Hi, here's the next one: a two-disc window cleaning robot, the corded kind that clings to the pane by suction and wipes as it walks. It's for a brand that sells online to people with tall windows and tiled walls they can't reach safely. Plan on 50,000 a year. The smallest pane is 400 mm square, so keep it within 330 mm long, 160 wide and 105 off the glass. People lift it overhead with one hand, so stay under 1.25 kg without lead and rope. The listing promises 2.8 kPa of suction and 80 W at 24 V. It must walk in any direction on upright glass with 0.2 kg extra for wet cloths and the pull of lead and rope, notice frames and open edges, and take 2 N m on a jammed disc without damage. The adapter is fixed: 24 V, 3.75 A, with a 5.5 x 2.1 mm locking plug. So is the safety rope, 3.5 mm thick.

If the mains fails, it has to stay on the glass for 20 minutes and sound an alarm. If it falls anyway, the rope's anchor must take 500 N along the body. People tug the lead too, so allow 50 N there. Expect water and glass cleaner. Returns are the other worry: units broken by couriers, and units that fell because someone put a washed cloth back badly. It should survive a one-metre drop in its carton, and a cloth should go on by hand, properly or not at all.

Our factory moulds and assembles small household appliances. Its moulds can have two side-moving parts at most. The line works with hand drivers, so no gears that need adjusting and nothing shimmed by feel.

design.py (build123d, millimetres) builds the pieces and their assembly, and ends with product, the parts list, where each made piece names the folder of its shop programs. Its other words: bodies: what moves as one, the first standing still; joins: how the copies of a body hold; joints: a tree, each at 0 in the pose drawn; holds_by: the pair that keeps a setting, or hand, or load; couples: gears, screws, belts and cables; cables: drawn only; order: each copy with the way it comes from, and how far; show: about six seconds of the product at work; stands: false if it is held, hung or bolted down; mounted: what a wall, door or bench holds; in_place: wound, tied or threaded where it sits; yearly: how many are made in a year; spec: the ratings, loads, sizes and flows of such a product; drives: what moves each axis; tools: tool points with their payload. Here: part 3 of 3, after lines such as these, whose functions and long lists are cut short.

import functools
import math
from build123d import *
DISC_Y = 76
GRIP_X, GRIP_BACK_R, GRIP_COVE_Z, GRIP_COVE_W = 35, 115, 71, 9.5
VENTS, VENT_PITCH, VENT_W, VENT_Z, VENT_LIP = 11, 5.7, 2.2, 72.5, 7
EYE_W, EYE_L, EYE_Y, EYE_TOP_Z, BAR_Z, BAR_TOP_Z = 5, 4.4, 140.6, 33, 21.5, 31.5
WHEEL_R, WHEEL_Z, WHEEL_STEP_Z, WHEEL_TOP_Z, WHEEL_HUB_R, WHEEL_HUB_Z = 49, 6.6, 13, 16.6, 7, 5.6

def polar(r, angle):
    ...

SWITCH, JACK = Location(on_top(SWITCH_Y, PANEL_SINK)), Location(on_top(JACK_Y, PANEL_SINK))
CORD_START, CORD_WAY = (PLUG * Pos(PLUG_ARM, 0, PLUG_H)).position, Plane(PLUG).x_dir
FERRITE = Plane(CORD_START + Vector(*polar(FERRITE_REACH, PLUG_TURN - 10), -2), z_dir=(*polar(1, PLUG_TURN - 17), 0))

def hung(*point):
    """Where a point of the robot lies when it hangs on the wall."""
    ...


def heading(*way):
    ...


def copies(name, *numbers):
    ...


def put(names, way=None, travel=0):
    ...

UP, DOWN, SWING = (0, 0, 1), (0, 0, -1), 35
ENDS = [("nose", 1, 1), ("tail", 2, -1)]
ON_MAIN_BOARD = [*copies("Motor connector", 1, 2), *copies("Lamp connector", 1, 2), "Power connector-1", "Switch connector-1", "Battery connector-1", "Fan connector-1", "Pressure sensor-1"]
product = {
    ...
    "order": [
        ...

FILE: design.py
        *[step for end, n, s in ENDS for step in (
            {"group": end + " shaft", "steps": [put(f"Output shaft-{n}"), put(f"Output gear-{n}", UP, 20), put(f"Thrust washer-{n}", UP, 10)]},
            put(f"@{end} shaft", UP, 45),
            {"group": end + " cluster", "steps": [put(f"Pinion-{n}"), put(f"Worm wheel-{n}", UP, 10)]},
            {"group": end + " motor", "steps": [
                put([f"Drive motor-{n}", f"Drive rotor-{n}"]), put(f"Motor plate-{n}", (-s, 0, 0), 65), put(copies("Motor screw", 2 * n - 1, 2 * n), (-s, 0, 0), 65),
                put(f"Motor gasket-{n}", (-s, 0, 0), 65), put([f"Bearing inner ring-{n}", f"Bearing outer ring-{n}"], (-s, 0, 0), 30), put(f"Worm-{n}", (-s, 0, 0), 25)]},
            {"group": end + " drive", "steps": [put(f"@{end} motor"), put(f"@{end} cluster", (0, s, 0), 15)]},
            put(f"@{end} drive", UP, 35),
            {"group": end + " cover", "steps": [put(f"Drive cover-{n}"), put(f"Bush-{n + 2}", DOWN, 12)]},
            put(f"@{end} cover", UP, 25))],
        {"group": "under board", "steps": [put("Under board-1"), put("Lamp connector-3", UP, 10)]},
        put("@under board", UP, 30),
        put(copies("Small screw", 3, 4), UP, 30),
        {"group": "duct cover", "steps": [put("Duct cover-1"), put("Duct gasket-1", DOWN, 10)]},
        put("@duct cover", UP, 25),
        put(copies("Duct screw", *range(1, 13)), UP, 25),
        put("Fan gasket-1", UP, 15),
        {"group": "impeller", "steps": [put("Impeller hub-1"), put("Impeller-1", UP, 12), put("Impeller shroud-1", DOWN, 10)]},
        {"group": "fan", "steps": [put("Fan housing-1"), put(["Fan motor-1", "Fan rotor-1"], UP, 30), put("Guide wheel-1", DOWN, 20), put(copies("Fan motor screw", 1, 2), DOWN, 25),
                                   put("@impeller", DOWN, 20)]},
        put("@fan", UP, 20),
        put(copies("Fan screw", 1, 2, 3, 4), UP, 40),
        {"group": "main board", "steps": [put("Main board-1"), put(ON_MAIN_BOARD, UP, 12)]},
        put("@main board", UP, 25),
        put(copies("Board screw", 1, 2, 3, 4), UP, 25),
        put("Battery pad-1", UP, 15),
        put("Battery-1", UP, 20),
        put("Battery strap-1", UP, 25),
        put(copies("Strap screw", 1, 2), UP, 30),
        {"group": "lamp board", "steps": [put("Lamp board-1"), put("Side connector-1", UP, 10)]},
        {"group": "cover", "steps": [
            put("Cover-1"), put(["Blue lens-1", "Smoked lens-1", "Amber lens-1"], DOWN, 50), put(["Window-1", "Label-1"], UP, 25),
            put(["Power switch-1", "Switch button-1"], Plane(SWITCH).z_dir, 30), put("DC jack-1", -Plane(JACK).z_dir, 55), put("Jack nut-1", Plane(JACK).z_dir, 25),
            put("@lamp board", DOWN, 50), put(copies("Small screw", 1, 2), DOWN, 50)]},
        put("@cover", UP, 70),
        put(copies("Cover screw", *range(1, 7)), DOWN, 45),
        *[step for end, n, _ in ENDS for step in (
            {"group": end + " wheel", "steps": [put(f"Wheel-{n}"), put(f"Wheel seal-{n}", UP, 10)]},
            put(f"@{end} wheel", DOWN, 15))],
        put(copies("Wave washer", 1, 2), DOWN, 15),
        put(copies("Wheel screw", 1, 2), DOWN, 15),
        *[step for end, n, _ in ENDS for step in (
            {"group": end + " pad", "steps": [put(f"Pad ring-{n}"), {"put": [f"Pad-{n}"], "in_place": "opened"}, {"put": [f"Pad elastic-{n}"], "in_place": "opened"}]},
            put(f"@{end} pad", DOWN, 20))],
        {"put": ["Rope knot-1"], "in_place": "tied"},
        put(["DC plug-1", "Plug collar-1"], Plane(JACK).z_dir, 25),
        put("Ferrite-1", FERRITE.z_dir, 40),
    ],
    "show": [
        {"move": {"button": -1.5}, "seconds": 0.3},
        {"move": {"button": 0, "fan": 720}, "light": True, "seconds": 0.7},
        {"move": {"nose disc": -SWING, "tail disc": -360, "fan": 2880}, "seconds": 1},
        {"move": {"nose disc": SWING, "tail disc": 270, "fan": 6480}, "seconds": 1.6},
        {"move": {"nose disc": -SWING, "tail disc": -360, "fan": 10080}, "seconds": 1.6},
        {"move": {"nose disc": 0, "tail disc": 0, "fan": 12240}, "seconds": 1},
    ],
    "stands": False, "mounted": ["Pad-1"],
    "spec": {
        "size": [None, 93, None],
        "grams": 1050, "volts": 24, "watts": 80,
        "loads": [{"on": "Tray-1", "newtons": 500, "way": heading(0, -1, 0), "at": hung(0, -EYE_Y - 1, (BAR_Z + BAR_TOP_Z) / 2)},  # a fall into the rope
                  {"on": "DC plug-1", "newtons": 50, "way": heading(*CORD_WAY), "at": hung(*CORD_START)},  # a tug on the lead
                  *[{"joint": end + " disc", "newton_metres": 2} for end, _, _ in ENDS]],
        "flows": [{"of": "air", "bar": 0.028, "in": hung(*Vector(*polar(18, 20), WHEEL_Z + 5) + Vector(0, s * DISC_Y)), "out": hung(GRIP_X - 1, 0, VENT_Z + 5)} for _, _, s in ENDS],
    },
}
